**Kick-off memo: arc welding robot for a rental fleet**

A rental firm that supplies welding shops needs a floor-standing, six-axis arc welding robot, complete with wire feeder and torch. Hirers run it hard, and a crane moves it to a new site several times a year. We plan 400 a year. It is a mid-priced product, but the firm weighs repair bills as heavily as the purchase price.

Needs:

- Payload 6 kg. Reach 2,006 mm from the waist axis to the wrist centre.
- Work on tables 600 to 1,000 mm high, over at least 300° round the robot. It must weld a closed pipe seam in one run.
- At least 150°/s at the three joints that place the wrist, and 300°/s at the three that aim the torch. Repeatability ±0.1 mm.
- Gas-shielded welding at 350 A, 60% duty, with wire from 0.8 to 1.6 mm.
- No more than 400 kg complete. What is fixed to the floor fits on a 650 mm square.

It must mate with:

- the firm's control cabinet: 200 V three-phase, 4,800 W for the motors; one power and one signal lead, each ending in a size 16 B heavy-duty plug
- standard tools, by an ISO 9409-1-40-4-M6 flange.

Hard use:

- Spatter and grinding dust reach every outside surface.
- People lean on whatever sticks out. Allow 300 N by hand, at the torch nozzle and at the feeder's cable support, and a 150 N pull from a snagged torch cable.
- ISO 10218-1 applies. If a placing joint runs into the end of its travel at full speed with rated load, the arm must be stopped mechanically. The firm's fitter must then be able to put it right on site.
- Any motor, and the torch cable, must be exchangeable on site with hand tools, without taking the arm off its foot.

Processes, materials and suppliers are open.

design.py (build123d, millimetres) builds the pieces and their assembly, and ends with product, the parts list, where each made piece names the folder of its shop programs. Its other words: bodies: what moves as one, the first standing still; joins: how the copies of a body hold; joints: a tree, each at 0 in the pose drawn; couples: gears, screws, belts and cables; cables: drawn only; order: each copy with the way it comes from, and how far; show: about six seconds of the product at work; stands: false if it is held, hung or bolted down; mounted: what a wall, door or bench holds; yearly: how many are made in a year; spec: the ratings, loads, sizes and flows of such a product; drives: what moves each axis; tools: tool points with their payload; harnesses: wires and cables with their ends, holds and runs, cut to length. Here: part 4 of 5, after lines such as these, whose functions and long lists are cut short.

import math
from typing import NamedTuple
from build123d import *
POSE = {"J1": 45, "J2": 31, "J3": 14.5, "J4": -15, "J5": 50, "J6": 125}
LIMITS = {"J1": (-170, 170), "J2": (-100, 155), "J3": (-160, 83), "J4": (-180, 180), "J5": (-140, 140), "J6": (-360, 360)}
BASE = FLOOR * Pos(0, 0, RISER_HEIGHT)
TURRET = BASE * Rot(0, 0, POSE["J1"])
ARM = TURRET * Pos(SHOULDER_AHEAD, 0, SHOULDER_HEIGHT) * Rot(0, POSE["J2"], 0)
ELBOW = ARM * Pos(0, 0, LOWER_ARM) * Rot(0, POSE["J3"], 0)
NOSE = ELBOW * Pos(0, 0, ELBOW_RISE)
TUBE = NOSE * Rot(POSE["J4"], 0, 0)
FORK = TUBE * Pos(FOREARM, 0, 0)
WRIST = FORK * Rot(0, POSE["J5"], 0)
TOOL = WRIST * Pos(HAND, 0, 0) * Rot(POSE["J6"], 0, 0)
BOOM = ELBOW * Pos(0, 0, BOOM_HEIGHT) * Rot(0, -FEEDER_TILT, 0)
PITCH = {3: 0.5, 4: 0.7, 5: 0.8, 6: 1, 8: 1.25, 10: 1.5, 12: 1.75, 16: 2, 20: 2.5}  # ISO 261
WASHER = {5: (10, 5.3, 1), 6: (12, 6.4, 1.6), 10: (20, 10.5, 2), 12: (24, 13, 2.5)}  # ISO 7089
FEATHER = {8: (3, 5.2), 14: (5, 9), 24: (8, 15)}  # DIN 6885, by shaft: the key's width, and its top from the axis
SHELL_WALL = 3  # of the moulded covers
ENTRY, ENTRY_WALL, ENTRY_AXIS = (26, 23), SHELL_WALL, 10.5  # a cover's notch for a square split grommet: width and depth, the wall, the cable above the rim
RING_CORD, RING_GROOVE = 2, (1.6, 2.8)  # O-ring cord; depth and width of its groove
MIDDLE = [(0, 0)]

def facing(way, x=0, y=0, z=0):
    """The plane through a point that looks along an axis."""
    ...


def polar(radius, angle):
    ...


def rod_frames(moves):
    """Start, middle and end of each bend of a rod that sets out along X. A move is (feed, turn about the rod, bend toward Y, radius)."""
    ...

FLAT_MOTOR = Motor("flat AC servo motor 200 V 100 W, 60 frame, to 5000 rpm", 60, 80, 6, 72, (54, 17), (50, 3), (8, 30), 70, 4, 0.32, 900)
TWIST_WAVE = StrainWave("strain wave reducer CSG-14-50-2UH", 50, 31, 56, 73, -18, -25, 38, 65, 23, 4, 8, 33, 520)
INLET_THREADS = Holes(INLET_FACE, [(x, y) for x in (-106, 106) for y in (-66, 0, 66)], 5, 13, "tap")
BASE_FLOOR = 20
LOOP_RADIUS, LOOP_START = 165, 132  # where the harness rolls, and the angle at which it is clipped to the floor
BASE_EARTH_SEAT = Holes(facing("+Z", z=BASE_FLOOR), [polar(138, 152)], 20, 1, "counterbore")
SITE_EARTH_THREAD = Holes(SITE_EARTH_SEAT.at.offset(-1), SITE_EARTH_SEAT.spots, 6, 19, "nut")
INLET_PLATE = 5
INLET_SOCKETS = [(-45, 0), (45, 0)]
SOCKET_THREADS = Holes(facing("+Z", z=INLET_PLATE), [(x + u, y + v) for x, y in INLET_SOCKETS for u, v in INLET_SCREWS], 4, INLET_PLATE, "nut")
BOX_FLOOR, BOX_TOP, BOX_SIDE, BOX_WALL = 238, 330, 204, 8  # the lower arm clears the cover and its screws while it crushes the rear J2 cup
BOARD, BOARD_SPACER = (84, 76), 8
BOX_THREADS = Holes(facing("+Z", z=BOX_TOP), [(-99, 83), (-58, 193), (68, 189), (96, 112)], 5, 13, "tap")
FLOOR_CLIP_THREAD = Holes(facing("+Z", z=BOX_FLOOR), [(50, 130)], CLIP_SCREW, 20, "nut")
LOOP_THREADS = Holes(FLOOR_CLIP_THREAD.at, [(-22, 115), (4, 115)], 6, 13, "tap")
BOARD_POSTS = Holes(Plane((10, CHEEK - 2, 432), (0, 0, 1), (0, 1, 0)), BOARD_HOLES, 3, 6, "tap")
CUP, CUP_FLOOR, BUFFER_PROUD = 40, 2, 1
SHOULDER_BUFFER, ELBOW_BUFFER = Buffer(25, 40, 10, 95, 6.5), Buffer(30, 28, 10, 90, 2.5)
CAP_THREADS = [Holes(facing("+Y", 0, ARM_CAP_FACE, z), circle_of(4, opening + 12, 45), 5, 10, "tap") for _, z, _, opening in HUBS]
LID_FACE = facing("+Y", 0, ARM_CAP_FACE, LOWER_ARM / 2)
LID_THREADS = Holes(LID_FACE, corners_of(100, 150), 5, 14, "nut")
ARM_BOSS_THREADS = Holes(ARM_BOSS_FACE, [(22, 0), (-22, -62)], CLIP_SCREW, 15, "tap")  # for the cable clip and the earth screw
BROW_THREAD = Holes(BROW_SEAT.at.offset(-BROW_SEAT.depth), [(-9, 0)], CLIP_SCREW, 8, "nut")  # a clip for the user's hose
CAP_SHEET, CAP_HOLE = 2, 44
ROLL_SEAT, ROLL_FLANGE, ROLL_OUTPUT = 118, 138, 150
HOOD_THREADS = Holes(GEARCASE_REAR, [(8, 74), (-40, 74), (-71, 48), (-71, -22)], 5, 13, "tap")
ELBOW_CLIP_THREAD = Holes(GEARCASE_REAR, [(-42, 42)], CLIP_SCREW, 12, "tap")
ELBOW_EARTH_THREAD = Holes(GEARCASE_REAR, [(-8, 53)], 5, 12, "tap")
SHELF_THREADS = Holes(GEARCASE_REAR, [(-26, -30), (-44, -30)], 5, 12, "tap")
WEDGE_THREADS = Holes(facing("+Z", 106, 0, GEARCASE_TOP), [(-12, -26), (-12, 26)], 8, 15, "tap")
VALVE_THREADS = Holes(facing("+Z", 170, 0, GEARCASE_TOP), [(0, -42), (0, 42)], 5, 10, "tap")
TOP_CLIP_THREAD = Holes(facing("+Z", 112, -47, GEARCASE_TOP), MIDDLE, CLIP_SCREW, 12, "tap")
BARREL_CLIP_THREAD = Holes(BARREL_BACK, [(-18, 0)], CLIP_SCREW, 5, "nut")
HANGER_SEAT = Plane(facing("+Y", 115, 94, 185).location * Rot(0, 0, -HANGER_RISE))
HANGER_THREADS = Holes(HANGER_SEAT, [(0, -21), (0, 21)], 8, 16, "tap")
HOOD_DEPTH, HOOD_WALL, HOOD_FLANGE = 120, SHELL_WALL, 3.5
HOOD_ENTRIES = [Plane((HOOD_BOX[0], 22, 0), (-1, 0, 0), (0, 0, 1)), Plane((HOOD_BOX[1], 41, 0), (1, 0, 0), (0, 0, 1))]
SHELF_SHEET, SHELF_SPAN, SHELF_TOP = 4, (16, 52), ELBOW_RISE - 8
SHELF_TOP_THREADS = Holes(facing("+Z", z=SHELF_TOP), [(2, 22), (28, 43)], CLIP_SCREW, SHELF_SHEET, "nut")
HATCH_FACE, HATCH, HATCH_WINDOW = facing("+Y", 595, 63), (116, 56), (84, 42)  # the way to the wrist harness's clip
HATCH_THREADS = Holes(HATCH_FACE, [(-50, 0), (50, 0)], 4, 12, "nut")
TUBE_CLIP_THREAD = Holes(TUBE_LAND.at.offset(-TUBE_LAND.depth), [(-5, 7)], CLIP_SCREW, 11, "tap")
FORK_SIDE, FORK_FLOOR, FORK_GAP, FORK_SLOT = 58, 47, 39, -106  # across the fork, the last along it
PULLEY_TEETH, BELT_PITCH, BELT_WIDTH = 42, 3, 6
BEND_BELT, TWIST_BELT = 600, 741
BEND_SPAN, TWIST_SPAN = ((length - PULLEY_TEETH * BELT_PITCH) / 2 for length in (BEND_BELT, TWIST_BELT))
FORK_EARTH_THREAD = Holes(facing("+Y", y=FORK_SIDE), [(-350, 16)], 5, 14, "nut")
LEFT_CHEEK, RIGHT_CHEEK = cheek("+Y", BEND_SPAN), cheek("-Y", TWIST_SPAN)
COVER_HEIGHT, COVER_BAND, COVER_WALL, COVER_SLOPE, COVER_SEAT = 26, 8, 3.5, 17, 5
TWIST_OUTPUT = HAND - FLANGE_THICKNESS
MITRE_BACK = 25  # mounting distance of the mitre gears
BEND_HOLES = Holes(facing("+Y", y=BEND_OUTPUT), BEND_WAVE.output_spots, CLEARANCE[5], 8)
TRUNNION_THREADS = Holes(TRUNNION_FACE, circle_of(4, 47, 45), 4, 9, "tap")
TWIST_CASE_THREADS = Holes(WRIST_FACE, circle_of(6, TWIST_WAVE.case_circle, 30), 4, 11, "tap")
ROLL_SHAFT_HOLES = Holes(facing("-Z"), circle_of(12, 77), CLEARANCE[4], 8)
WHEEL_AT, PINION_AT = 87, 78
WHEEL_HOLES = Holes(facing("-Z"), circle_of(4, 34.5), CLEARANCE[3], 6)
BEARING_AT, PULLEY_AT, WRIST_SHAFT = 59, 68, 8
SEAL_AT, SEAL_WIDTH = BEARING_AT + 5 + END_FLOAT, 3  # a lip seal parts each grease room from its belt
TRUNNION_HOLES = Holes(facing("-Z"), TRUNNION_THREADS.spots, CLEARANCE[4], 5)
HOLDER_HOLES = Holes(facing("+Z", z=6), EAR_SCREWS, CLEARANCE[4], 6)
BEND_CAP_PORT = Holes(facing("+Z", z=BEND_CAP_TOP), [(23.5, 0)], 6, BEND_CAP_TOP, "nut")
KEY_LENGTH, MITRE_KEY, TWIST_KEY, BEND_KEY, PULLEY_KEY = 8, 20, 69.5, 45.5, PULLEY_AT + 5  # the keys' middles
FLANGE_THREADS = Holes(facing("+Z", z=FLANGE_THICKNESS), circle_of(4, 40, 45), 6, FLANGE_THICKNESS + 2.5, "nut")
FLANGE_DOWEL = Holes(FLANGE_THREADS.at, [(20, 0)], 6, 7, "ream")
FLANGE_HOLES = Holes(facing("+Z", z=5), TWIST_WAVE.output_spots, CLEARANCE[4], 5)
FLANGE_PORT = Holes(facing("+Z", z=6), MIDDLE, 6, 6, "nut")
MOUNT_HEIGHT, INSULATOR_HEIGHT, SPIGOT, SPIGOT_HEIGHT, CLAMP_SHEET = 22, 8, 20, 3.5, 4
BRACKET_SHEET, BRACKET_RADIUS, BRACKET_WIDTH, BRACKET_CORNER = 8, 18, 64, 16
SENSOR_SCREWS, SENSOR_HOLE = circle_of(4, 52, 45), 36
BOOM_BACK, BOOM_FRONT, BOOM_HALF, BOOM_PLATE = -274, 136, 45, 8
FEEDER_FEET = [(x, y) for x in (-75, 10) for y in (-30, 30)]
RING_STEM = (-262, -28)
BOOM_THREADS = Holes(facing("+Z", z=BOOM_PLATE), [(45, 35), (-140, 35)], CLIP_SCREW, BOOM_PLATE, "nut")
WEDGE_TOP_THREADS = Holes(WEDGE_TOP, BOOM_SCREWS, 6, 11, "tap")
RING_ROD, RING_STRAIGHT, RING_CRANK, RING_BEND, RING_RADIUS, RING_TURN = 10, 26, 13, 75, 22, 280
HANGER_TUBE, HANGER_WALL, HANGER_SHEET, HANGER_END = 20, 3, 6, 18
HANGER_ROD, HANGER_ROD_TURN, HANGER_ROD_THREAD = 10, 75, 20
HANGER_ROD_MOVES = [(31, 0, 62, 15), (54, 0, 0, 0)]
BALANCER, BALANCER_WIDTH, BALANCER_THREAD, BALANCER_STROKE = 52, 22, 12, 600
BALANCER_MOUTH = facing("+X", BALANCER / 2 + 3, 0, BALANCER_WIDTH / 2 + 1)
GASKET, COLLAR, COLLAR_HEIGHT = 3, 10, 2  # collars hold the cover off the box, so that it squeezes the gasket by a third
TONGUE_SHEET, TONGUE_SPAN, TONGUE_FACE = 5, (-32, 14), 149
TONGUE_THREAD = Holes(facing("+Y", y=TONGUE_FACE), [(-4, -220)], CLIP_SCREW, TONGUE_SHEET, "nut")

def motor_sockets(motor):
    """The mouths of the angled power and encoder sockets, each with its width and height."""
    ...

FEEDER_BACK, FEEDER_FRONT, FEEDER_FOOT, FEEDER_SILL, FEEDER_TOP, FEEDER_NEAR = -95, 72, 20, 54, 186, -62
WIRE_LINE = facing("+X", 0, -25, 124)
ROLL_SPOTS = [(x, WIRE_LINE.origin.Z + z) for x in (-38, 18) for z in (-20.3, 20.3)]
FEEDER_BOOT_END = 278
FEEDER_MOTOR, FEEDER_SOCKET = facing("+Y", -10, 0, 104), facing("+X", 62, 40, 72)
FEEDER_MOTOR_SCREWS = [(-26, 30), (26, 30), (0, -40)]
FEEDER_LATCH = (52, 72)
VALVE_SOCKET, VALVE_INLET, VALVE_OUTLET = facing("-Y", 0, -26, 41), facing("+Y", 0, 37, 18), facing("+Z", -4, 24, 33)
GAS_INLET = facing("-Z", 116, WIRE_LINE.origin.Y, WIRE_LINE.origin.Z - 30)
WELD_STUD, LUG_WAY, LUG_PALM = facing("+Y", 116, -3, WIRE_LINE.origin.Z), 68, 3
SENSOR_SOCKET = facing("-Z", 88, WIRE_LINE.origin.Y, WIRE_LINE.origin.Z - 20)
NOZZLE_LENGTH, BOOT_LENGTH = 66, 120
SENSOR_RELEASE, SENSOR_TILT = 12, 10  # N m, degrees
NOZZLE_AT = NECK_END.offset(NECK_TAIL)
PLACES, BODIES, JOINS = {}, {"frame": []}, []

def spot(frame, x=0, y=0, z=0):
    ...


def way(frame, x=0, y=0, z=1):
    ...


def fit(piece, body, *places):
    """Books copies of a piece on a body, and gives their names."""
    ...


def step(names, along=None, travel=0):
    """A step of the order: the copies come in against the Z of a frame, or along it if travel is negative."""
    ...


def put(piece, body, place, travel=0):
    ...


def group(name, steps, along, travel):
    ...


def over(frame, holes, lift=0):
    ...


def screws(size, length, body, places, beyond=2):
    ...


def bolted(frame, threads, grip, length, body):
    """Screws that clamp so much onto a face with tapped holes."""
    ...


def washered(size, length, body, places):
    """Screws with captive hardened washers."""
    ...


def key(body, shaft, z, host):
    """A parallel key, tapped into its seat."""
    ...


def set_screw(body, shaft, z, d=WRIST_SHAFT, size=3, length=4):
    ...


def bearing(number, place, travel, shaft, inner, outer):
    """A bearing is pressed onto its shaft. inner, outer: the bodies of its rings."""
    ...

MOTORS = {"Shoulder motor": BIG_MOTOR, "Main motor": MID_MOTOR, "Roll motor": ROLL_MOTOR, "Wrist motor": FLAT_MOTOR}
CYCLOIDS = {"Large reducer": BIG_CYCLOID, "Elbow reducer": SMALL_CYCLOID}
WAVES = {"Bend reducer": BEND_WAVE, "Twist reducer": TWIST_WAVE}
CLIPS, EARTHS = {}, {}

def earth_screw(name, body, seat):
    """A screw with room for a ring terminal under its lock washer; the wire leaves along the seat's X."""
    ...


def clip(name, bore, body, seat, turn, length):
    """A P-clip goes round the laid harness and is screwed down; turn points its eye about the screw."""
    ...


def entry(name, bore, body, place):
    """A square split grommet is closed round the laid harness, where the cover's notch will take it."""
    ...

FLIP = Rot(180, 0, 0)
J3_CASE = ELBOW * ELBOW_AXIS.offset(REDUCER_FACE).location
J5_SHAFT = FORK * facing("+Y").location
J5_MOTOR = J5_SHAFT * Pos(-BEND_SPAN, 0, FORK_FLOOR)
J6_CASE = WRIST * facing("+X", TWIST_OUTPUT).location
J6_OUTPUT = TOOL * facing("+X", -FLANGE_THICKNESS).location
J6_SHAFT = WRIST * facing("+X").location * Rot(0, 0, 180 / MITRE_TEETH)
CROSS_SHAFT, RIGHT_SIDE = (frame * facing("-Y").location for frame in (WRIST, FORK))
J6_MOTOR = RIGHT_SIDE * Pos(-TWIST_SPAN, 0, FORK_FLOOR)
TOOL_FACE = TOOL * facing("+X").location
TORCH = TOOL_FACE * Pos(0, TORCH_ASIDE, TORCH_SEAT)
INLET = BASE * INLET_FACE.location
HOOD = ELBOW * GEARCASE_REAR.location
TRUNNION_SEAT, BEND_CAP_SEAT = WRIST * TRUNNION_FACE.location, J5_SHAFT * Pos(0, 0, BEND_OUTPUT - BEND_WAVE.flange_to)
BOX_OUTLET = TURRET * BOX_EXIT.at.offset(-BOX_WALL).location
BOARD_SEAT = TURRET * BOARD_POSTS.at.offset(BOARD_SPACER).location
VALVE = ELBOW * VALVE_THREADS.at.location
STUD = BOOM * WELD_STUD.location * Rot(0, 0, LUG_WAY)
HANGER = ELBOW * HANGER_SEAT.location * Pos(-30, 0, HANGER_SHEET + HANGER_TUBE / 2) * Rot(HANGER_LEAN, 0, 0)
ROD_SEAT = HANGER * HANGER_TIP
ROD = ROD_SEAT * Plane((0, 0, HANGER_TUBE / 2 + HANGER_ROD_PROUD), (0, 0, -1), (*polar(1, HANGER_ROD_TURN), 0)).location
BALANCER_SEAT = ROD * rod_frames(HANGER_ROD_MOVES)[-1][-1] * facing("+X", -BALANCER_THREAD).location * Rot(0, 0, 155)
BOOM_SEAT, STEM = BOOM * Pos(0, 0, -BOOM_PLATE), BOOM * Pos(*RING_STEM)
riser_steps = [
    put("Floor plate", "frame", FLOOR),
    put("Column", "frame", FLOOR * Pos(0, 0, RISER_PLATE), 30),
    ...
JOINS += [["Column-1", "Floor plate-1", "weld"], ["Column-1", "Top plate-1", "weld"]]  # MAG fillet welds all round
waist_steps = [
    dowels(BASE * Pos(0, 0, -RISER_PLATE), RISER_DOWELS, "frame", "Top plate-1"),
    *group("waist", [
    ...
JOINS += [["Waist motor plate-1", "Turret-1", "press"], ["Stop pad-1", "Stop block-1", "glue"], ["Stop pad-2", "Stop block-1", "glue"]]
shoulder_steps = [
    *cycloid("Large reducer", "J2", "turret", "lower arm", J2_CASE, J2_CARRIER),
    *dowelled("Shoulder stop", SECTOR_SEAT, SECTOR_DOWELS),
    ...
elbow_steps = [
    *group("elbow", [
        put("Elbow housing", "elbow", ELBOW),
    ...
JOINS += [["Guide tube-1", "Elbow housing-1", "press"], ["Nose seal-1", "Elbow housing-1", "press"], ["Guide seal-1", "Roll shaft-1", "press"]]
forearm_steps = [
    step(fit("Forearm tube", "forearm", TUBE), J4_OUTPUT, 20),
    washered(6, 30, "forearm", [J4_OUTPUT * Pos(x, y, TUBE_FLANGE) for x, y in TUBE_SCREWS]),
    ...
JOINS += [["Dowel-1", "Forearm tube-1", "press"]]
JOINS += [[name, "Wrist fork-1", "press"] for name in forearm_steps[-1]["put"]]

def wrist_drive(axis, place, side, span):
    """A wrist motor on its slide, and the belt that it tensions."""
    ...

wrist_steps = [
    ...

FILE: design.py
    washered(5, 16, "wrist", [place * FLIP for place in over(WRIST, BEND_HOLES, -BEND_HOLES.depth)]),
    bearing(688, J5_SHAFT * Pos(0, 0, BEARING_AT), 25, "Bend shaft-1", "J5 input", "forearm"),
    put("Bend cap", "forearm", BEND_CAP_SEAT, 30),
    bolted(FORK, LEFT_CHEEK.ear_threads, 12, 20, "forearm"),
    put("Bend seal", "forearm", J5_SHAFT * Pos(0, 0, SEAL_AT), 20),
    put("Set screw M6x6", "forearm", over(BEND_CAP_SEAT, BEND_CAP_PORT)[0], 10),
    *group("J6 input", [
        put("Twist shaft", "J6 input", J6_SHAFT),
        bearing(688, J6_SHAFT * Pos(0, 0, MITRE_BACK + 1), 52, "Twist shaft-1", "J6 input", "wrist"),
        put("Bearing sleeve", "wrist", J6_SHAFT * Pos(0, 0, MITRE_BACK + 1), 52),
        bearing(688, J6_SHAFT * Pos(0, 0, MITRE_BACK + 28), 25, "Twist shaft-1", "J6 input", "wrist"),
        *[key("J6 input", J6_SHAFT, z, "Twist shaft-1") for z in (MITRE_KEY, TWIST_KEY)],
        put("Mitre gear", "J6 input", J6_SHAFT, -20),
        set_screw("J6 input", J6_SHAFT, MITRE_KEY),
        put("Twist reducer generator", "J6 input", J6_SHAFT * Pos(0, 0, TWIST_OUTPUT), 25),
        set_screw("J6 input", J6_SHAFT, TWIST_OUTPUT + TWIST_WAVE.flange_from + 3),
    ], J6_SHAFT, 60),
    *group("cross shaft", [
        put("Mitre shaft", "cross shaft", CROSS_SHAFT),
        bearing(688, TRUNNION_SEAT * Pos(0, 0, -6), 55, "Mitre shaft-1", "cross shaft", "wrist"),
        put("Trunnion", "wrist", TRUNNION_SEAT, 55),
        bearing(688, TRUNNION_SEAT * Pos(0, 0, 27), 25, "Mitre shaft-1", "cross shaft", "wrist"),
        put("Trunnion seal", "wrist", CROSS_SHAFT * Pos(0, 0, SEAL_AT), 20),
        key("cross shaft", CROSS_SHAFT, MITRE_KEY, "Mitre shaft-1"),
        put("Mitre gear", "cross shaft", CROSS_SHAFT, -20),
        set_screw("cross shaft", CROSS_SHAFT, MITRE_KEY),
    ], CROSS_SHAFT, 60),
    bolted(WRIST, TRUNNION_THREADS, TRUNNION_HOLES.depth, 12, "wrist"),
    bearing(6805, TRUNNION_SEAT * Pos(0, 0, 17), 35, "Trunnion-1", "wrist", "forearm"),
    put("Bearing holder", "forearm", RIGHT_SIDE * Pos(0, 0, FORK_FLOOR), 40),
    bolted(FORK, RIGHT_CHEEK.ear_threads, HOLDER_HOLES.depth, 12, "forearm"),
    step(fit("Twist reducer case", "wrist", J6_CASE) + fit("Twist reducer output", "flange", J6_OUTPUT), J6_CASE, 30),
    bolted(WRIST, TWIST_CASE_THREADS, TWIST_WAVE.flange_from - TWIST_WAVE.flange_to, 16, "wrist"),
    put("Tool flange", "flange", J6_OUTPUT, 10),
    screws(4, 12, "flange", over(J6_OUTPUT, FLANGE_HOLES)),
    put("Set screw M6x6", "flange", over(J6_OUTPUT, FLANGE_PORT, 0.5)[0], 16),
    *[item for body, shaft, host in (("J5 input", J5_SHAFT, "Bend shaft-1"), ("cross shaft", CROSS_SHAFT, "Mitre shaft-1"))
      for item in (key(body, shaft, PULLEY_KEY, host), put("Driven pulley", body, shaft * Pos(0, 0, PULLEY_AT), 20), set_screw(body, shaft, PULLEY_KEY))],
]
JOINS += [[f"Bearing 688 outer-{k}", "Bearing sleeve-1", "press"] for k in (2, 3)]
JOINS += [["Bearing 686 outer-1", "Wrist body-1", "press"], ["Bend seal-1", "Bend cap-1", "press"], ["Trunnion seal-1", "Trunnion-1", "press"]]

feeder_steps = [
    step(fit("Feeder wedge", "elbow", ELBOW), ELBOW, 20),
    bolted(ELBOW, WEDGE_THREADS, 10, 20, "elbow"),
    put("Gas valve", "elbow", VALVE, 20),
    bolted(ELBOW, VALVE_THREADS, 3, 12, "elbow"),
    *group("feeder", [
        put("Feeder frame", "elbow", BOOM),
        step(fit("Feeder motor", "elbow", BOOM), J3_CASE, 20),
        screws(5, 20, "elbow", [BOOM * FEEDER_MOTOR.location * Pos(x, y, -4) * FLIP for x, y in FEEDER_MOTOR_SCREWS]),
        *[put("Feed roll", "elbow", BOOM * facing("-Y", x, WIRE_LINE.origin.Y, z).location, 25) for x, z in ROLL_SPOTS],
        *[step([fit(f"Feeder {part}", "elbow", BOOM)[0] for part in parts], BOOM * WIRE_LINE.location, travel)
          for *parts, travel in (("inlet", -40), ("outlet", "housing", 40), ("boot", 20))],
        step(fit("Feeder cover", "elbow", BOOM), J3_CASE, -60),
        screws(5, 12, "elbow", [BOOM * facing("-Y", FEEDER_LATCH[0], FEEDER_NEAR, FEEDER_LATCH[1]).location]),
        step(fit("Insulating post", "elbow", *[BOOM * Pos(x, y, FEEDER_FOOT) * FLIP for x, y in FEEDER_FEET]), BOOM, -12),
        *group("boom", [put("Feeder boom", "elbow", BOOM_SEAT), *clip("boom front", 24, "elbow", over(BOOM_SEAT, BOOM_THREADS)[0], 90, 10),
                        *clip("boom back", 24, "elbow", over(BOOM_SEAT, BOOM_THREADS)[1], 90, 10)], BOOM, -30),
        screws(6, 16, "elbow", [BOOM * Pos(x, y, -BOOM_PLATE) * FLIP for x, y in FEEDER_FEET]),
        *group("ring", [put("Conduit ring", "elbow", STEM * Plane((0, 0, 12), (0, 0, -1), (0, 1, 0)).location),
                        put("Nut M10", "elbow", STEM * Pos(0, 0, -BOOM_PLATE - 5), 30)], BOOM, -30),
        put("Nut M10", "elbow", STEM, 15),
    ], BOOM, 30),
    bolted(ELBOW, WEDGE_TOP_THREADS, BOOM_PLATE, 16, "elbow"),
    put("Washer M10", "elbow", STUD * Pos(0, 0, LUG_PALM), 20),
    put("Lock nut M10", "elbow", STUD * Pos(0, 0, LUG_PALM + WASHER[10][2]), 20),
    put("Terminal cap", "elbow", STUD, 30),
    *group("hanger", [
        put("Hanger foot", "elbow", ELBOW * HANGER_SEAT.location),
        step(fit("Hanger tube", "elbow", HANGER), J3_CASE, 20),
        step(fit("Hanger rod", "elbow", ROD), ROD_SEAT, -40),
        put("Nut M10", "elbow", BALANCER_SEAT * Pos(0, 0, -5), 20),
        put("Balancer", "elbow", BALANCER_SEAT, 15),
        *[put("Tube plug", "elbow", end, 10) for end in (HANGER * facing("-X").location, ROD_SEAT * facing("+X", HANGER_END).location)],
    ], J3_CASE, 30),
    bolted(ELBOW, HANGER_THREADS, HANGER_SHEET, 20, "elbow"),
]
JOINS += [["Hanger tube-1", "Hanger foot-1", "weld"], ["Hanger rod-1", "Hanger tube-1", "weld"]]  # MAG fillet welds
JOINS += [["Terminal cap-1", "Feeder housing-1", "press"], *[[f"Tube plug-{k}", "Hanger tube-1", "press"] for k in (1, 2)]]

box_steps = [
    step(fit("Board spacer", "turret", *over(TURRET, BOARD_POSTS)), BOARD_SEAT, 10),
    put("Battery board", "turret", BOARD_SEAT, 10),
    {"put": fit("Screw M3x6", "turret", *over(TURRET, BOARD_POSTS, BOARD_SPACER + 1.6)), "path": [[0, 10, 0], [-200, 0, 0]]},
]

# The base harness is fed in at the open back of the base; a long driver reaches its clip and earth screw through the turret's slot.
base_harness_steps = [
    *clip("base", 22, "frame", BASE * Pos(*polar(LOOP_RADIUS - 23, LOOP_START), BASE_FLOOR), LOOP_START, 16),
    {"put": earth_screw("base earth", "frame", over(BASE, BASE_EARTH_SEAT, -BASE_EARTH_SEAT.depth)[0] * Rot(0, 0, -125))["put"],
     "path": [[0, 0, 30], [200 * v for v in way(INLET)]]},
    *group("loop bracket", [put("Loop bracket", "turret", TURRET), *clip("disc", 22, "turret", over(TURRET, TONGUE_THREAD)[0], 90, 8)], TURRET, 90),
    bolted(TURRET, LOOP_THREADS, TONGUE_SHEET, 16, "turret"),
    *clip("floor", 12, "turret", over(TURRET, FLOOR_CLIP_THREAD)[0], -90, 12),
    put("Connector plate", "frame", INLET, 20),
    bolted(BASE, INLET_THREADS, INLET_PLATE, 16, "frame"),
    step(fit("Bulkhead socket", "frame", *[INLET * Pos(x, y, INLET_PLATE) for x, y in INLET_SOCKETS]), INLET, 20),
    bolted(INLET, SOCKET_THREADS, 4, 8, "frame"),
    washered(6, 16, "frame", over(BASE, SITE_EARTH_THREAD)),
]

# The arm harness is drawn down from the elbow, its small plugs first; the caps are threaded on, and screwed down afterwards.
arm_harness_steps = [
    *[put(piece, "lower arm", ARM * threads.at.location, 10) for piece, threads in zip(("Shoulder cap", "Elbow cap"), CAP_THREADS)],
    *[item for threads in CAP_THREADS for item in (bolted(ARM, threads, CAP_SHEET, 10, "lower arm"), put("Grommet", "lower arm", ARM * threads.at.location, 10))],
    put("Box grommet", "turret", BOX_OUTLET, 14),
    *clip("arm", 16, "lower arm", over(ARM, ARM_BOSS_THREADS)[0], 180, 16),
    earth_screw("arm earth", "lower arm", over(ARM, ARM_BOSS_THREADS)[1] * Rot(0, 0, 65)),
    *clip("elbow", 16, "elbow", over(ELBOW, ELBOW_CLIP_THREAD)[0], -90, 12),
    earth_screw("elbow earth", "elbow", over(ELBOW, ELBOW_EARTH_THREAD)[0] * Rot(0, 0, -80)),
    *clip("barrel", 12, "elbow", over(ELBOW, BARREL_CLIP_THREAD)[0], 0, 8),
    *clip("top", 5, "elbow", over(ELBOW, TOP_CLIP_THREAD)[0], -90, 12),
]

# The wrist harness goes through J4 from the elbow, and is made fast through the forearm's hatch.
wrist_harness_steps = [
    step(fit("Harness shelf", "elbow", ELBOW), HOOD, 20),
    bolted(ELBOW, SHELF_THREADS, SHELF_SHEET, 12, "elbow"),
    *clip("shelf", 10, "elbow", over(ELBOW, SHELF_TOP_THREADS)[0], -90, 8),
    earth_screw("shelf earth", "elbow", over(ELBOW, SHELF_TOP_THREADS)[1] * Rot(0, 0, 180)),
    *clip("forearm", 10, "forearm", over(TUBE, TUBE_CLIP_THREAD)[0], -90, 12),
    earth_screw("forearm earth", "forearm", over(FORK, FORK_EARTH_THREAD)[0] * Rot(0, 0, 25)),
]

# Its branches lie in the empty bay before the motors go in. Each motor is then plugged on its end cap, in the open window on the far side.
wrist_motor_steps = [*wrist_drive("J5", J5_MOTOR, LEFT_CHEEK, BEND_SPAN), *wrist_drive("J6", J6_MOTOR, RIGHT_CHEEK, TWIST_SPAN)]

closing_steps = [
    put("Box gasket", "turret", TURRET * BOX_THREADS.at.location, 4),
    {"put": fit("Turret cover", "turret", TURRET), "path": [[0, 0, 4], [-3, 0, 19], [-50, 0, 50]]},
    washered(5, 16, "turret", over(TURRET, BOX_THREADS, COLLAR_HEIGHT + SHELL_WALL)),
    put("Arm lid", "lower arm", ARM * LID_FACE.location, 10),
    bolted(ARM, LID_THREADS, CAP_SHEET, 10, "lower arm"),
    *clip("hose", 12, "lower arm", over(ARM, BROW_THREAD)[0], 0, 10),
    entry("hood in", 16, "elbow", HOOD * HOOD_ENTRIES[0].location),
    entry("hood out", 13, "elbow", HOOD * HOOD_ENTRIES[1].location),
    put("Elbow hood", "elbow", HOOD, 120),
    washered(5, 16, "elbow", over(ELBOW, HOOD_THREADS, HOOD_FLANGE)),
    put("Forearm lid", "forearm", TUBE * HATCH_FACE.location, 10),
    bolted(TUBE, HATCH_THREADS, CAP_SHEET, 10, "forearm"),
    *[item for side in (LEFT_CHEEK, RIGHT_CHEEK)
      for item in (put("Wrist cover", "forearm", FORK * side.face.location, 30), bolted(FORK, side.cover_threads, COVER_SEAT, 12, "forearm"))],
]
JOINS += [["Box gasket-1", "Turret-1", "glue"]]

TORCH_GRIP = MOUNT_HEIGHT + 2 * INSULATOR_HEIGHT + BRACKET_SHEET
torch_steps = [
    put("Dowel", "flange", over(J6_OUTPUT, FLANGE_DOWEL, -6.5)[0], 12),
    put("Torch mount", "flange", TOOL_FACE, 15),
    put("Torch insulator", "flange", TOOL_FACE * Pos(0, 0, MOUNT_HEIGHT), 10),
    put("Insulating dowel", "flange", over(J6_OUTPUT, FLANGE_DOWEL, MOUNT_HEIGHT - 7)[0], 20),
    step(fit("Torch bracket", "flange", TOOL), TOOL_FACE, 20),
    put("Torch insulator", "flange", TOOL_FACE * Pos(0, 0, TORCH_GRIP - INSULATOR_HEIGHT), 15),
    step(fit("Insulating bush", "flange", *over(J6_OUTPUT, FLANGE_THREADS, MOUNT_HEIGHT)), TOOL_FACE, 26),
    put("Clamp ring", "flange", TOOL_FACE * Pos(0, 0, TORCH_GRIP), 10),
    bolted(J6_OUTPUT, FLANGE_THREADS, TORCH_GRIP + CLAMP_SHEET, 60, "flange"),
    step([fit(piece, "flange", TORCH)[0] for piece in ("Shock sensor", "Torch boot", "Torch nut", "Torch neck")]
         + [fit(piece, "flange", TORCH * NOZZLE_AT.location)[0] for piece in ("Gas nozzle", "Contact tip")], TORCH, BOOT_LENGTH + 10),
    screws(6, 16, "flange", [TORCH * Pos(x, y, -BRACKET_SHEET) * FLIP for x, y in SENSOR_SCREWS], BOOT_LENGTH),
]
JOINS += [["Dowel-2", "Tool flange-1", "press"], ["Insulating dowel-1", "Torch insulator-1", "press"]]

ORDER = (riser_steps + waist_steps + shoulder_steps + elbow_steps + forearm_steps + wrist_steps + box_steps
         + base_harness_steps + arm_harness_steps + wrist_harness_steps + wrist_motor_steps + closing_steps + feeder_steps + torch_steps)


# ---------------------------------------------------------------- wiring

# The cabinet, which holds the breaker and a fuse for each rail, feeds everything through the two connectors on the base:
#   200 V three-phase from six servo amplifiers: J1 and J3 7.5 A, J2 12 A, J4 2.6 A, J5 and J6 0.9 A, three times that for a second (power connector)
#   24 V from the brake relays, 0.3 to 1 A a brake; the stop buttons drop the amplifiers' contactors and these relays (power connector)
#   24 V from the welding board: feeder motor 3.5 A, gas valve 0.2 A (signal connector)
#   5 V from the servo board, 0.15 A an encoder, with a pair for its data whose screen has a pin in every plug (signal connector)
#   24 V from the stop chain through the torch's shock sensor, by way of the feeder's central connector and the torch cable (signal connector)
#   3.6 V from two fused cells on the battery board, on the cheek under the turret's cover, 1 mA an encoder
#   earth from both connectors' PE contacts to one splice in the base; from there to each motor, and to screws of their own in base, lower arm, elbow and forearm
# Three harnesses, made and tested on the board, plug together in the turret's cable box and under the elbow's hood; gaskets and grommets close both.
# They lie in closed spatter-proof sleeving, and every plug in the open is a sealed round one.
# Welding current, 350 A at 60% duty, and gas and wire come from outside to the feeder, and go on through the torch cable.
# The wire's way stands at welding voltage, so it is insulated from the arm and not earthed; the current returns through the work.

SERVOS = {  # kind, copy, phase wire, phase and brake amps, power and encoder plug
    "J1": ("Main motor", 1, "1.5 mm2 flex", 7.5, 0.6, "M17 6", "M12 8"), "J2": ("Shoulder motor", 1, "AWG12 flex", 12, 1, "M23 6", "M12 8"),
    "J3": ("Main motor", 2, "1.5 mm2 flex", 7.5, 0.6, "M17 6", "M12 8"), "J4": ("Roll motor", 1, "AWG20 flex", 2.6, 0.3, "M12 power 6", "M12 8"),
    "J5": ("Wrist motor", 1, "AWG24 flex", 0.9, 0.3, "Micro-Fit 2x3", "Nano-Fit 2x4"), "J6": ("Wrist motor", 2, "AWG24 flex", 0.9, 0.3, "Micro-Fit 2x3", "Nano-Fit 2x4"),
}


def plug(copy, kind, mouth, **more):
    return {"on": copy, "by": kind, "at": spot(mouth), "out": way(mouth), "row": way(mouth, 1, 0, 0), **more}


def breakout(frame, at, along):
    return {"at": spot(frame, *at), "along": way(frame, *along)}


def sleeved(*via):
    return {"via": list(via), "cover": "sleeve"}


def outside(mouth):
    """Where a line from the welding supply or the wire drum is cut off."""
    return {"by": "open", "body": "elbow", "at": spot(BOOM * mouth.location), "out": way(BOOM * mouth.location)}


def through(frame, *points):
    return [spot(frame, *point) for point in points]


ENDS = {
    **{name: plug("Connector plate-1", "heavy-duty 40", INLET * Pos(x, y, INLET_PLATE - 10) * FLIP, drawn=f"Bulkhead socket-{k}", amps=16, fitted_in_place=True, keyed="coding pins")
       for k, (name, (x, y)) in enumerate(zip(("power", "signal"), INLET_SOCKETS), 1)},
    **EARTHS,
    "earth splice": {"by": "splice", **breakout(BASE, (-150, -20, 50), (0, 1, 0))},  # welded, in a shrink cap
    "battery": {"board": "Battery board-1", "ref": "J1"},
    "feeder": plug("Feeder motor-1", "M12 power 4", BOOM * FEEDER_SOCKET.location),
    "sensor": plug("Feeder outlet-1", "M8 4", BOOM * SENSOR_SOCKET.location),
    "valve": plug("Gas valve-1", "M8 3", VALVE * VALVE_SOCKET.location),
}
for axis, (kind, copy, _, _, _, *housings) in SERVOS.items():
    for end, housing, (mouth, _) in zip(("motor", "encoder"), housings, motor_sockets(MOTORS[kind])):
        ENDS[f"{axis} {end}"] = plug(f"{kind} frame-{copy}", housing, PLACES[f"{kind} frame"][copy - 1] * mouth.location, keyed="branch length and axis tag")
        if MOTORS[kind] is FLAT_MOTOR:
            ENDS[f"{axis} {end}"] |= {"on": f"{kind} encoder-{copy}", "after": f"@{axis} motor"}
ENDS["J2 motor"]["fitted_in_place"] = True

PLUG_PAIRS = {  # housing, body, place
    "J3 power": ("Mega-Fit 2x4", "turret", TURRET * facing("+X", -18, 146, 280).location),
    "arm power": ("Micro-Fit 2x10", "turret", TURRET * facing("+X", -18, 146, 295).location),
    "arm signals": ("Micro-Fit 2x9", "turret", TURRET * facing("+X", -18, 146, 307).location),
    "arm encoders": ("Micro-Fit 2x7", "turret", TURRET * facing("+X", -18, 146, 319).location),
    "wrist power": ("Micro-Fit 2x6", "elbow", ELBOW * facing("-X", 8, 14, 190).location),
    "wrist encoders": ("Nano-Fit 2x7", "elbow", ELBOW * facing("-X", 8, 14, 202).location),
}
HOLDS = {
    **CLIPS,
    "inlet": breakout(BASE, (-178, 48, 60), (0.7, 0.7, -0.2)),
    "waist": breakout(TURRET, (-70, 158, 250), (0, 0, 1)),
    "box exit": {"by": "Box grommet-1", "at": spot(BOX_OUTLET, z=BOX_WALL / 2), "along": way(BOX_OUTLET), "after": "Box grommet-1"},
    "shoulder": breakout(TURRET, (176, -98, 366), (0, -0.3, 1)),
    "barrel end": breakout(ELBOW, (-100, -84, -76), (0.2, -1, -0.2)),
}
WAIST_LOOP = [(*polar(LOOP_RADIUS + 5, angle), z) for angle, z in ((60, 35), (30, 35), (0, 35), (-26, 37), (-46, 60), (-54, 115), (-46, 172), (-26, 195), (0, 197), (30, 197), (60, 197))]
RUNS = {
    "Base": [
        # Service loops: each socket, or the whole plate, comes 150 mm out of the base on its wires.
        sleeved("power", 260, *through(BASE, (-240, 32, 106), (-232, -15, 120), (-208, -48, 100), (-200, -10, 72)), "inlet"),
        sleeved("signal", 280, *through(BASE, (-243, -56, 72), (-215, -78, 46), (-180, -58, 34), (-212, -8, 40)), "inlet"),
        ["inlet", 110, "base"], ["inlet", 70, "base earth"], ["inlet", 90, "earth splice"],
        sleeved("base", 940, *through(TURRET, *WAIST_LOOP), "disc"),
        sleeved("disc", 100, spot(TURRET, -52, 160, 211), "waist"),
        ["waist", 56, "J3 power"], ["waist", 70, "arm power"], ["waist", 85, "arm signals"], ["waist", 95, "arm encoders"],
        sleeved("waist", 345, *through(TURRET, (-82, 125, 312), (-80, 50, 334), (-58, 15, 385), (-28, 0, 424)), "battery"),
        sleeved("waist", 120, spot(TURRET, -78, 115, 290), "J1 motor"),
        sleeved("waist", 140, spot(TURRET, -70, 115, 312), "J1 encoder"),
        sleeved("waist", 170, *through(TURRET, (-56, 126, 278), (-10, 109, 266)), "floor", 305, *through(TURRET, (88, 80, 256), (96, 20, 280), (155, -62, 318)), "shoulder"),
        sleeved("shoulder", 58, "J2 motor"),
        sleeved("shoulder", 90, spot(TURRET, 198, -118, 406), "J2 encoder"),
    ],
    "Arm": [
        ["J3 power", 80, "box exit"], ["arm power", 80, "box exit"], ["arm signals", 80, "box exit"], ["arm encoders", 85, "box exit"],
        sleeved("box exit", 830, *through(TURRET, (46, 256, 312), (108, 282, 400), (171, 258, 490)),
                *through(ARM, (0, 196, 0), (0, 150, 5), (-10, 120, 50), (-35, 125, 135), (-28, 133, 240)), "arm"),
        ["arm", 62, "arm earth"],
        sleeved("arm", 875, *through(ARM, (0, 135, 560), (0, 140, 720)), *through(ELBOW, (0, 196, 0), (10, 262, 30), (30, 282, 85), (52, 240, 155), (58, 120, 170)), "hood in", 18, "elbow"),
        ["elbow", 50, "elbow earth"], ["elbow", 70, spot(ELBOW, 46, 16, 178), "wrist power"], ["elbow", 75, spot(ELBOW, 48, 16, 184), "wrist encoders"],
        sleeved("elbow", 68, "hood out", 330, *through(ELBOW, (45, -42, 198), (0, -27, 190), (-42, -24, 178), (-62, -20, 140), (-78, -12, 98), (-102, 0, 50)), "barrel"),
        sleeved("barrel", 130, spot(ELBOW, -108, -26, -52), "barrel end"),
        sleeved("barrel end", 80, "J3 motor"),
        sleeved("barrel end", 115, "J3 encoder"),
        sleeved("hood out", 62, "J4 motor"),
        sleeved("hood out", 47, "J4 encoder"),
        sleeved("hood out", 110, spot(ELBOW, 62, -47, 226), "top"),
        sleeved("top", 90, spot(ELBOW, 156, -78, 260), "valve"),
        sleeved("top", 210, *through(BOOM, (152, -54, 16), (150, 10, 64)), "feeder"),
        sleeved("top", 150, *through(BOOM, (138, -56, 12), (100, -36, 42)), "sensor"),
    ],
    "Wrist": [
        ["wrist power", 75, spot(ELBOW, -24, 9, 170), "shelf"], ["wrist encoders", 95, spot(ELBOW, -30, 9, 176), "shelf"], ["shelf earth", 90, spot(ELBOW, -24, 26, 148), "shelf"],
        sleeved("shelf", 600, *through(NOSE, (70, 0, 0), (170, 0, 0), (310, 0, 0)), "forearm"),
        ["forearm", 210, *through(FORK, (-385, 2, -8), (-350, 24, -20), (-328, 36, -28), (-319, 50, -28)), "forearm earth"],
        sleeved("forearm", 255, *through(FORK, (-385, -8, -14), (-345, -14, -36), (-305, -22, -40), (-276, -28, -36), (-258, -43, -20)), "J5 encoder"),
        sleeved("forearm", 250, *through(FORK, (-385, -8, 14), (-345, -14, 36), (-305, -22, 40), (-276, -28, 36), (-258, -43, 20)), "J5 motor"),
        sleeved("forearm", 190, *through(FORK, (-385, 4, -6), (-350, 26, -8), (-330, 46, -9)), "J6 motor"),
        sleeved("forearm", 190, *through(FORK, (-385, 4, 6), (-350, 26, 8), (-330, 46, 9)), "J6 encoder"),
    ],
}
SECTIONS = {}
for name, after in (("Base", box_steps[-1]["put"][-1]), ("Arm", "Elbow cap-1"), ("Wrist", "Harness shelf-1")):
    stops = [stop for run in RUNS[name] for stop in (run["via"] if isinstance(run, dict) else run) if isinstance(stop, str)]
    SECTIONS[name] = {"name": name, "after": after, "ends": {stop: ENDS.get(stop) for stop in stops if stop not in HOLDS},
                      "holds": {stop: HOLDS[stop] for stop in stops if stop in HOLDS}, "runs": RUNS[name], "wires": [], "cables": []}
for end, (housing, body, place) in PLUG_PAIRS.items():
    near, far = (name for name in SECTIONS if end in SECTIONS[name]["ends"])
    for name, other, side in ((near, far, -1), (far, near, 1)):
        SECTIONS[name]["ends"][end] = {"by": housing, "body": body, "at": spot(place), "out": way(place, z=side), "row": way(place, 1, 0, 0), "mates": f"{other}.{end}"}

# Contacts of the standard sockets. PE is the leading contact, which is bonded to the shell.
FIVE_AND_EARTH = {"U": 1, "V": 2, "W": 3, "BRAKE+": 4, "BRAKE-": 5, "PE": "PE"}
PIN_OUTS = {
    "M23 6": {"U": 1, "V": 2, "PE": "PE", "BRAKE+": 4, "BRAKE-": 5, "W": 6},
    "M17 6": FIVE_AND_EARTH,
    "M12 power 6": FIVE_AND_EARTH,  # IEC 61076-2-111, M-coded
    "M12 power 4": {"FEED+": 1, "FEED-": 3},  # IEC 61076-2-111, T-coded
    "M8 3": {"GAS+": 4, "GAS-": 3},  # IEC 61076-2-104: contacts 1, 3 and 4
    "M8 4": {"SHOCK+": 1, "SHOCK-": 2},  # a normally closed contact
    "heavy-duty 40": {"PE": "PE"},
    "splice": {"PE": 1},
}
PINS = dict.fromkeys([*ENDS, *PLUG_PAIRS], 0)


def pin_for(net, end):
    """The standard's contact for this net; where the maker chooses, the next free one."""
    standard = PIN_OUTS.get(ENDS.get(end, {}).get("by"), {}).get(net.split("_")[-1])
    if not standard:
        PINS[end] += 1
    return standard or PINS[end]


def legs(net, ends):
    """Gives each leg's harness, and its two ends with their pins."""
    pins = [(end, pin_for(net, end)) for end in ends]
    return [(section, a, b) for a, b in zip(pins, pins[1:]) for section in SECTIONS.values() if {a[0], b[0]} <= set(section["ends"])]


def connect(net, wire, amps, *ends):
    for section, *pins in legs(net, ends):
        section["wires"].append([net, *[f"{end}.{pin}" for end, pin in pins], wire, amps])


def screened_pair(axis, *ends):
    cores = [(f"{axis}_DATA+", "blue", 0.02), (f"{axis}_DATA-", "white", 0.02), (f"{axis}_SCREEN", "screen", 0)]
    for leg in zip(*[legs(net, ends) for net, _, _ in cores]):
        section, (a, _), (b, _) = leg[0]
        section["cables"].append({"kind": "2x0.14 screened robot cable", "d": 3.2, "from": a, "to": b,
                                  "cores": [[net, str(i), str(j), colour, amps] for (net, colour, amps), (_, (_, i), (_, j)) in zip(cores, leg)]})


POWER_WAYS = {"J3": ["J3 power"], "J4": ["arm power"], **dict.fromkeys(("J5", "J6"), ["arm power", "wrist power"])}
SIGNAL_WAYS = {"J3": ["arm signals"], "J4": ["arm signals"], **dict.fromkeys(("J5", "J6"), ["arm encoders", "wrist encoders"])}
for axis, (kind, _, size, amps, brake, *_) in SERVOS.items():
    power, signal = ["power", *POWER_WAYS.get(axis, []), f"{axis} motor"], [*SIGNAL_WAYS.get(axis, []), f"{axis} encoder"]
    brake_size = {"Wrist motor": "AWG26 flex", "Roll motor": "AWG22 flex"}.get(kind, "AWG16 flex")
    for phase, colour in zip("UVW", ("red", "white", "black")):
        connect(f"{axis}_{phase}", f"{size} {colour}", amps, *power)
    connect("PE", f"{size} green-yellow", 0, "earth splice", *power[1:])
    connect(f"{axis}_BRAKE+", f"{brake_size} yellow", brake, *power)
    connect(f"{axis}_BRAKE-", f"{brake_size} blue", brake, *power)
    connect("+5V", "AWG26 flex red", 0.15, "signal", *signal)
    connect("0V", "AWG26 flex black", 0.15, "signal", *signal)
    connect(f"{axis}_BAT", "AWG26 flex orange", 0.001, "battery", *signal)
    connect("GND", "AWG26 flex brown", 0.001, "battery", *signal)
    screened_pair(axis, "signal", *signal)
connect("PE", "4 mm2 flex green-yellow", 0, "power", "earth splice")
connect("PE", "1.5 mm2 flex green-yellow", 0, "signal", "earth splice")
connect("PE", "AWG12 flex green-yellow", 0, "earth splice", "base earth")
connect("PE", "1.5 mm2 flex green-yellow", 0, "earth splice", "J3 power", "arm earth")
connect("PE", "2.5 mm2 flex green-yellow", 0, "earth splice", "J3 power", "elbow earth")
connect("PE", "2.5 mm2 flex green-yellow", 0, "shelf earth", "forearm earth")
for pole, feed, shock, gas in (("+", "red", "violet", "orange"), ("-", "black", "white", "grey")):
    connect(f"SHOCK{pole}", f"AWG24 flex {shock}", 0.02, "signal", "arm signals", "sensor")
    connect(f"GAS{pole}", f"AWG26 flex {gas}", 0.2, "signal", "arm signals", "valve")
    connect(f"FEED{pole}", f"AWG20 flex {feed}", 3.5, "signal", "arm power", "feeder")

WELD_AMPS, TORCH_CABLE = 270, 1390
TORCH_ARCH = [[1220, 0, 1460], [1375, 90, 1325], [1500, 175, 1230], [1575, 240, 1145], [1575, 235, 1060], [1510, 135, 1010], [1440, -10, 960]]
SLING, SLING_RADIUS = Plane((1574, 224, 1297), (0, 13.5, 1), (0.58, 0.06, -0.81)).location, 18
CORD_START = BALANCER_SEAT * BALANCER_MOUTH.location
CORDS = [
    {"d": 2, "finish": "steel", "through": [["elbow", spot(CORD_START), way(CORD_START)], ["elbow", spot(SLING, -SLING_RADIUS), way(SLING)]]},
    {"d": 7, "finish": "light grey plastic",
     "through": [["elbow", spot(SLING, *polar(SLING_RADIUS, angle)), way(SLING, *polar(1, angle + 90), 0)] for angle in range(-180, 181, 60)]},
]

HARNESSES = [
    *SECTIONS.values(),
    {"name": "Gas hose", "holds": {}, "runs": [["valve", 135, "outlet"]], "cables": [{"kind": "blue PU hose 8x5", "d": 8, "from": "valve", "to": "outlet"}],
     "ends": {"valve": plug("Gas valve-1", "fitting", VALVE * VALVE_OUTLET.location), "outlet": plug("Feeder outlet-1", "fitting", BOOM * GAS_INLET.location)}},
    {"name": "Wire conduit", "holds": {}, "runs": [["feeder", 124, "drum"]], "cables": [{"kind": "grey wire conduit hose 11x4", "d": 11, "from": "drum", "to": "feeder"}],
     "ends": {"feeder": plug("Feeder inlet-1", "fitting", BOOM * WIRE_LINE.offset(FEEDER_BACK - 42).location * FLIP), "drum": outside(WIRE_LINE.offset(-260))}},
    {"name": "Welding supply", "after": "Feeder boom-1", "holds": {name: CLIPS[name] for name in ("boom front", "boom back")},
     "runs": [["stud", 170, "boom front"], ["valve", 160, "boom front"], ["boom front", 187, "boom back", 205, spot(BOOM, -245, 22, -38), "supply"]],
     "cables": [{"kind": "black welding cable H01N2-D, 70 mm2", "d": 16, "from": "supply", "to": "stud", "amps": WELD_AMPS},
                {"kind": "black PU hose 8x5", "d": 8, "from": "supply", "to": "valve"}],
     "ends": {"stud": {"on": "Feeder outlet-1", "by": "ring M10", "at": spot(STUD), "out": way(STUD, 1, 0, 0), "row": way(STUD), "after": "@feeder"},
              "valve": plug("Gas valve-1", "fitting", VALVE * VALVE_INLET.location, after="@feeder"), "supply": outside(facing("+Y", RING_STEM[0], -50, -48))}},
    # The torch cable is a hose package. Its members lie loose in a spatter-proof sleeve, and wind round one another as the wrist turns:
    # 50 mm2 for the arc (270 A is 350 A at 60% duty) laid round the gas hose, the wire's liner, and the shock sensor's pair.
    {"name": "Torch cable", "holds": {}, "runs": [sleeved("feeder", TORCH_CABLE, *TORCH_ARCH, "torch")],
     "wires": [["SHOCK+", "feeder.2", "torch.2", "0.5 mm2 flex violet", 0.02], ["SHOCK-", "feeder.3", "torch.3", "0.5 mm2 flex white", 0.02]],
     "cables": [{"kind": "black MAG torch robot cable, 50 mm2 round the gas hose", "d": 14, "from": "feeder", "to": "torch", "cores": [["WELD", "1", "1", "black 50 mm2", WELD_AMPS]]},
                {"kind": "black wire liner hose 11x4.7", "d": 11, "from": "feeder", "to": "torch"}],
     "ends": {"feeder": plug("Feeder outlet-1", "mould", BOOM * WIRE_LINE.offset(FEEDER_BOOT_END).location, drawn="Feeder boot-1"),
              "torch": plug("Shock sensor-1", "mould", TORCH * Pos(0, 0, -BOOT_LENGTH) * FLIP, drawn="Torch boot-1")}},
]

# ---------------------------------------------------------------- pieces

CREAM, BLUE, DARK, BLACK = "#e4dfcf paint", "#3a6a98 paint", "#3b4348 paint", "#17181a paint"
STEEL, STRONG, SHEET, SHAFT, GEAR = "mild steel S235", "structural steel S355", "steel DC01", "steel C45", "alloy steel 42CrMo4"
IRON, CAST, BAR, SOFT_BAR = "cast iron", "aluminium A356", "aluminium 6061-T6", "aluminium 1050-H14"
SHELL, CREAM_PLASTIC = "PC-ABS V0", "#e4dfcf plastic"
BUFFER_YELLOW = "#b8962a"

MADE = {
    "Floor plate": (STEEL, DARK), "Column": (STEEL, DARK), "Top plate": (STEEL, DARK),
    "Base": (IRON, BLUE), "Connector plate": (STEEL, BLUE), "Stop block": (SHAFT, "blackened steel"),
    "Turret": (IRON, CREAM), "Waist motor plate": (BAR, "aluminium"), "Stop dog": (STRONG, CREAM),
    "Turret cover": (SHELL, CREAM_PLASTIC), "Loop bracket": (STEEL, "zinc steel"), "Battery board": ("FR4", "green plastic"),
    "Lower arm": (CAST, CREAM), "Shoulder cap": (SHEET, CREAM), "Elbow cap": (SHEET, CREAM), "Arm lid": (SHEET, CREAM),
    "Elbow housing": (CAST, CREAM), "Elbow hood": (SHELL, CREAM_PLASTIC),
    "Roll shaft": (SHAFT, "steel"), "Roll wheel": (GEAR, "steel"), "Roll pinion": (GEAR, "steel"), "Guide tube": (BAR, "aluminium"),
    "Forearm tube": (CAST, CREAM), "Wrist fork": (CAST, CREAM), "Wrist cover": (CAST, CREAM), "Wrist body": (CAST, CREAM),
    "Trunnion": (SHAFT, "steel"), "Bearing holder": (BAR, "aluminium"), "Bend cap": (BAR, "aluminium"), "Bearing sleeve": (BAR, "aluminium"),
    "Mitre shaft": (SHAFT, "steel"), "Bend shaft": (SHAFT, "steel"), "Pulley": (BAR, "aluminium"), "Pulley rim": (BAR, "aluminium"),
    "Motor slide": (STEEL, "zinc steel"), "Tool flange": (SHAFT, "blackened steel"),
    "Torch mount": (BAR, "aluminium"), "Torch insulator": ("phenolic laminate", "#4a2f1e plastic"), "Torch bracket": (STRONG, "zinc steel"),
    "Feeder wedge": (BAR, CREAM), "Feeder boom": (BAR, CREAM), "Conduit ring": (STRONG, "zinc steel"),
    "Hanger foot": (STEEL, DARK), "Hanger tube": (STRONG, DARK), "Hanger rod": (STRONG, "#c4c8cc paint"), "Clamp ring": (STEEL, "zinc steel"),
    "Shoulder stop": (STRONG, CREAM), "Twist shaft": (SHAFT, "steel"), "Driven pulley": (BAR, "aluminium"),
    "Base liner": ("acetal (POM)", "white plastic"),
    "Harness shelf": (STEEL, "zinc steel"), "Forearm lid": (SHEET, CREAM), "Box gasket": ("foam", "black rubber"),
    "Shoulder crush cup": (SOFT_BAR, "aluminium"), "Elbow crush cup": (SOFT_BAR, f"{BUFFER_YELLOW} paint"),
}


def bought(name, finish, material, grams=0, threads=()):
    return {"bought": name, "finish": finish, "material": material, **({"grams": round(grams)} if grams else {}), **({"threads": list(threads)} if threads else {})}


def thread(d, start, end, male=False, pitch=0):
    return {"male": male, "d": d, "pitch": pitch or PITCH[d], "from": list(start), "to": list(end)}


def tapped(d, spots, z0, z1):
    return [thread(d, (x, y, z0), (x, y, z1)) for x, y in spots]


def wire_thread(d, x0, x1, male=False):
    return thread(d, spot(WIRE_LINE.location, z=x0), spot(WIRE_LINE.location, z=x1), male)


def spacer_threads(size, length, stud):
    return [thread(size, (0, 0, 0), (0, 0, -stud), True), *tapped(size, MIDDLE, length, length - 2 * size)]


PIECES = {name: {"folder": name.lower().replace(" ", "_"), "material": material, "finish": finish} for name, (material, finish) in MADE.items()}
PIECES["Conduit ring"]["threads"] = [thread(RING_ROD, (0, 0, 0), (RING_STRAIGHT, 0, 0), True)]
PIECES["Hanger rod"]["threads"] = [thread(HANGER_ROD, *(spot(rod_frames(HANGER_ROD_MOVES)[-1][-1], x) for x in (0, -HANGER_ROD_THREAD)), True)]
PIECES |= {name: {"bought": f"ISO4762 {name.split()[-1]}", "finish": "blackened steel"} for name in PLACES if name.startswith("Screw")}
PIECES |= {name: {"bought": f"ISO4026 {name.split()[-1]}", "finish": "blackened steel"} for name in PLACES if name.startswith("Set screw")}
PIECES |= {name: bought(f"O-ring {name.split()[-1]} x {RING_CORD} NBR 70", "black rubber", "rubber NBR") for name in PLACES if name.startswith("O-ring")}

for kind, motor in MOTORS.items():
    name = f"{motor.name}, with shaft seal, 24 V holding brake and absolute encoder"
    end_thread = tapped(6, MIDDLE, motor.shaft[1], motor.shaft[1] - 16) if motor.frame > 100 else ()
    PIECES |= {
        f"{kind} frame": bought(name, BLACK, "aluminium", 0.29 * motor.grams), f"{kind} stator": bought(name, "copper", "steel", 0.314 * motor.grams),
        f"{kind} rotor": bought(name, "steel", "steel", 0.2 * motor.grams, end_thread), f"{kind} brake": bought(name, "zinc steel", "steel", 0.15 * motor.grams),
        f"{kind} encoder": bought(name, BLACK, "aluminium", 0.03 * motor.grams), f"{kind} bearing": bought(name, "steel", "steel", 0.008 * motor.grams),
    }
for kind, unit in CYCLOIDS.items():
    PIECES |= {f"{kind} {part}": bought(unit.name, finish, "steel", share * unit.grams) for part, finish, share in (
        ("case", "blackened steel", 0.3), ("carrier", "steel", 0.33), ("disc", "steel", 0.08), ("crank", "blackened steel", 0.03),
        ("bearing", "steel", 0.05), ("input gear", "blackened steel", 0.02))}
    PIECES[f"{kind} carrier"]["threads"] = tapped(unit.output_screws[1], unit.output_spots, 0, -unit.output_screws[2])
KEY_TOP = FEATHER[WRIST_SHAFT][1]
for kind, unit in WAVES.items():
    hub = unit.flange_from + 3
    PIECES |= {
        f"{kind} case": bought(unit.name, "blackened steel", "steel", 0.68 * unit.grams),
        f"{kind} output": bought(unit.name, "steel", "steel", 0.2 * unit.grams, tapped(unit.output_screw, unit.output_spots, 0, -9)),
        f"{kind} generator": bought(unit.name, "steel", "steel", 0.12 * unit.grams, [thread(3, (9, 0, hub), (KEY_TOP, 0, hub))]),
    }

ROLL_UNIT = "hollow-shaft strain wave reducer SHG-25-50-2UH"
FEEDER_UNIT = "four-roll robot wire feeder 24 V 80 W, wire 0.8 to 1.6, with insulating frame"
TORCH_UNIT = f"air-cooled MAG robot torch 350 A, 45 degree neck, insulated from its shock sensor, which trips at {SENSOR_RELEASE} N m and gives {SENSOR_TILT} degrees"
PIECES |= {
    "Roll reducer case": bought(ROLL_UNIT, "blackened steel", "steel", 1100),
    "Roll reducer output": bought(ROLL_UNIT, "steel", "steel", 600, tapped(4, ROLL_SHAFT_HOLES.spots, ROLL_OUTPUT, ROLL_OUTPUT - 10)),
    "Roll reducer input": bought(ROLL_UNIT, "steel", "steel", 400, tapped(3, WHEEL_HOLES.spots, WHEEL_AT + 6, WHEEL_AT + 14)),
    "Mitre gear": bought("hardened mitre gear, module 1.25, 20 teeth, bore 8 with keyway", "blackened steel", "steel", 30, [thread(3, (10, 0, MITRE_KEY), (KEY_TOP, 0, MITRE_KEY))]),
    "Key": bought("parallel key DIN 6885 A, 3 x 3 x 8", "steel", "steel"),
    "J5 belt": bought(f"timing belt HTD {BEND_BELT}-3M-{BELT_WIDTH}", "black rubber", "rubber CR", 9),
    "J6 belt": bought(f"timing belt HTD {TWIST_BELT}-3M-{BELT_WIDTH}", "black rubber", "rubber CR", 11),
    **{f"Bearing {number} {part}": {"bought": f"BEARING {number}"} for number in (686, 688) for part in ("inner", "outer")},
    **{f"Bearing 6014 {part}": bought("sealed ball bearing 6014-2RS, 70 x 110 x 20", "steel", "steel", 300) for part in ("inner", "outer")},
    **{f"Bearing 6805 {part}": bought("sealed ball bearing 6805-2RS, 25 x 37 x 7", "steel", "steel", 11) for part in ("inner", "outer")},
    "Snap ring": {**bought("snap ring for bores SB 110", "blackened steel", "spring steel", 24), "flexible": True},
    "Nose seal": bought("shaft seal DIN 3760, 70 x 110 x 8", "black rubber", "rubber NBR", 45),
    "Guide seal": bought("shaft seal DIN 3760, 25 x 52 x 10", "black rubber", "rubber NBR", 20),
    "Bend seal": bought("shaft seal G 8 x 14 x 3", "black rubber", "rubber NBR", 1),
    "Trunnion seal": bought("shaft seal G 8 x 16 x 3", "black rubber", "rubber NBR", 1),
    "Sealing ring": bought("copper sealing ring DIN 7603, 8 x 14 x 1", "copper", "copper", 1),
    "Grease nipple": bought("button-head grease nipple DIN 3404, M10x1", "brass", "brass", 18, [thread(10, (0, 0, 0), (0, 0, -6), True, 1)]),
    "Grease plug": bought("screw plug DIN 906 M10x1", "zinc steel", "steel", 4, [thread(10, (0, 0, 0), (0, 0, -8), True, 1)]),
    **{name: bought(f"urethane stop buffer {d} x {height}, {shore} Shore A, on a steel plate with M{stud} hexagon socket stud", f"{colour} plastic", "TPU", grams,
                    [thread(stud, (0, 0, 0), (0, 0, -stud - CUP_FLOOR), True)])
       for name, (d, height, stud, shore, _), colour, grams in (("Shoulder buffer", SHOULDER_BUFFER, "black", 34), ("Elbow buffer", ELBOW_BUFFER, BUFFER_YELLOW, 38))},
    "Blanking plug": bought("rubber blanking plug 12", "black rubber", "rubber NBR", 1),
    "Tube plug": bought(f"rubber end plug for a {HANGER_TUBE} x {HANGER_WALL} tube", "black rubber", "rubber EPDM", 2),
    "Stop pad": bought("urethane pad 25 x 20 x 5, 95 Shore A", "black rubber", "TPU", 3),
    "Terminal cap": bought("rubber terminal cap for an M10 stud and a 70 mm2 lug", "black rubber", "rubber EPDM", 14),
    "Grommet": bought("slit rubber grommet 44 x 31", "black rubber", "rubber NBR", 10),
    "Balancer": bought(f"spring balancer 0.4 to 1 kg, {BALANCER_STROKE} mm stroke, swivel hub M{HANGER_ROD}, with cord and cable sling", "zinc steel", "steel", 160,
                       tapped(HANGER_ROD, MIDDLE, 0, BALANCER_THREAD + 2)),
    "Box grommet": bought("slit rubber grommet 44 x 16, for an 8 mm wall", "black rubber", "rubber NBR", 20),
    **{f"Entry grommet {bore}": bought(f"square split cable grommet, bore {bore}, for a {ENTRY_WALL} mm wall", "black rubber", "rubber CR", 5) for bore in (13, 16)},
    **{name: bought(f"rubber-lined cable clip DIN 3016, {name.split()[-1]} x 12", "zinc steel", "steel", 10) for name in PLACES if name.startswith("Clip")},
    "Dowel": {"bought": "ISO2338 6x12"},
    "Large dowel": bought("hardened dowel pin ISO 8734, 12 x 24", "steel", "steel", 21),
    "Stop dowel": bought("hardened dowel pin ISO 8734, 16 x 40", "steel", "steel", 63),
    "Insulating dowel": bought("glass-epoxy dowel pin 6 x 30", "#b9b27a plastic", "FR4", 2),
    "Anchor stud": bought("bonded floor anchor M20, the part above the floor", "zinc steel", "steel", 170, [thread(20, (0, 0, 70), (0, 0, 0), True)]),
    "Nut M20": {"bought": "ISO4032 M20"}, "Nut M10": {"bought": "ISO4035 M10"}, "Lock nut M10": {"bought": "ISO7040 M10"},
    "Washer M20": {"bought": "ISO7089 M20"}, "Washer M16": {"bought": "ISO7089 M16"}, "Washer M10": {"bought": "ISO7089 M10"},
    **{f"Sems screw M{size}x{length}": bought(f"socket cap screw M{size}x{length} 10.9 with captive washer, 300 HV, ISO 10644", "blackened steel", "steel",
                                              threads=[thread(size, (0, 0, 0), (0, 0, WASHER[size][2] - length), True)])
       for size, length in ((5, 16), (6, 16), (6, 30), (10, 40), (12, 45))},
    "Earth screw": bought("socket cap screw M5x10 with captive toothed lock washer DIN 6907", "zinc steel", "steel", threads=[thread(5, (0, 0, 0), (0, 0, -9), True)]),
    "Insulating bush": bought("insulating sleeve for M6, glass-epoxy, 8 x 6.2 x 23.5", "#b9b27a plastic", "FR4", 1),
    "Board spacer": bought("hexagon spacer M3 x 8", "brass", "brass", 2, spacer_threads(3, BOARD_SPACER, 4)),
    "Insulating post": bought("stand-off insulator M6 x 20", "black plastic", "bakelite", 20, spacer_threads(6, FEEDER_FOOT, 8)),
    "Bulkhead socket": bought("heavy-duty bulkhead connector, size 16 B, 40 crimp contacts + PE, 500 V 16 A", "#8d9094 paint", "aluminium", 220),
    "Gas valve": bought("shielding gas solenoid valve 24 V 5 W", "aluminium", "brass", 260),
    "Feeder frame": bought(FEEDER_UNIT, "#e4dfcf plastic", "PA6-GF30", 700, [
        *tapped(6, FEEDER_FEET, FEEDER_FOOT, FEEDER_FOOT + 10), wire_thread(12, FEEDER_BACK + 8, FEEDER_BACK + 26), wire_thread(12, FEEDER_FRONT - 8, FEEDER_FRONT - 26),
        thread(5, (FEEDER_LATCH[0], FEEDER_NEAR + 3, FEEDER_LATCH[1]), (FEEDER_LATCH[0], -47, FEEDER_LATCH[1]))]),
    "Feeder cover": bought(FEEDER_UNIT, "#4a4542 plastic", "PC", 160),
    "Feeder motor": bought(FEEDER_UNIT, BLACK, "steel", 1800, [thread(5, *(spot(FEEDER_MOTOR.location, x, y, z) for z in (8, 19))) for x, y in FEEDER_MOTOR_SCREWS]),
    "Feeder inlet": bought(FEEDER_UNIT, "light grey plastic", "PA6-GF30", 15, [wire_thread(12, FEEDER_BACK + 8, FEEDER_BACK + 24, True)]),
    "Feeder outlet": bought(FEEDER_UNIT, "brass", "brass", 380, [wire_thread(12, FEEDER_FRONT - 8, FEEDER_FRONT - 24, True), wire_thread(20, 134, 148, True),
                                                                 thread(10, *(spot(WELD_STUD.location, z=z) for z in (0, 19)), True)]),
    "Feeder housing": bought(FEEDER_UNIT, "#e4dfcf plastic", "PA6-GF30", 25),
    "Feeder boot": bought(FEEDER_UNIT, "#3f86b4 plastic", "brass", 300, [wire_thread(20, 134, 150)]),
    "Feed roll": bought(FEEDER_UNIT, "steel", "steel", 110),
    "Shock sensor": bought(TORCH_UNIT, BLACK, "aluminium", 750, tapped(6, SENSOR_SCREWS, 0, 12)),
    "Torch boot": bought(TORCH_UNIT, "black plastic", "PVC", 150),
    "Torch nut": bought(TORCH_UNIT, "brass", "brass", 200),
    "Torch neck": bought(TORCH_UNIT, BLACK, "copper", 180),
    "Gas nozzle": bought(TORCH_UNIT, "copper", "copper", 80),
    "Contact tip": bought(TORCH_UNIT, "copper", "copper", 45),
}

# ---------------------------------------------------------------- joints and drives


def hinge(name, on, moves, frame):
    travel = {"range": [limit - POSE[name] for limit in LIMITS[name]]} if name in LIMITS else {}
    return {"name": name, "type": "hinge", "on": on, "moves": moves, "at": spot(frame), "axis": way(frame), **travel}
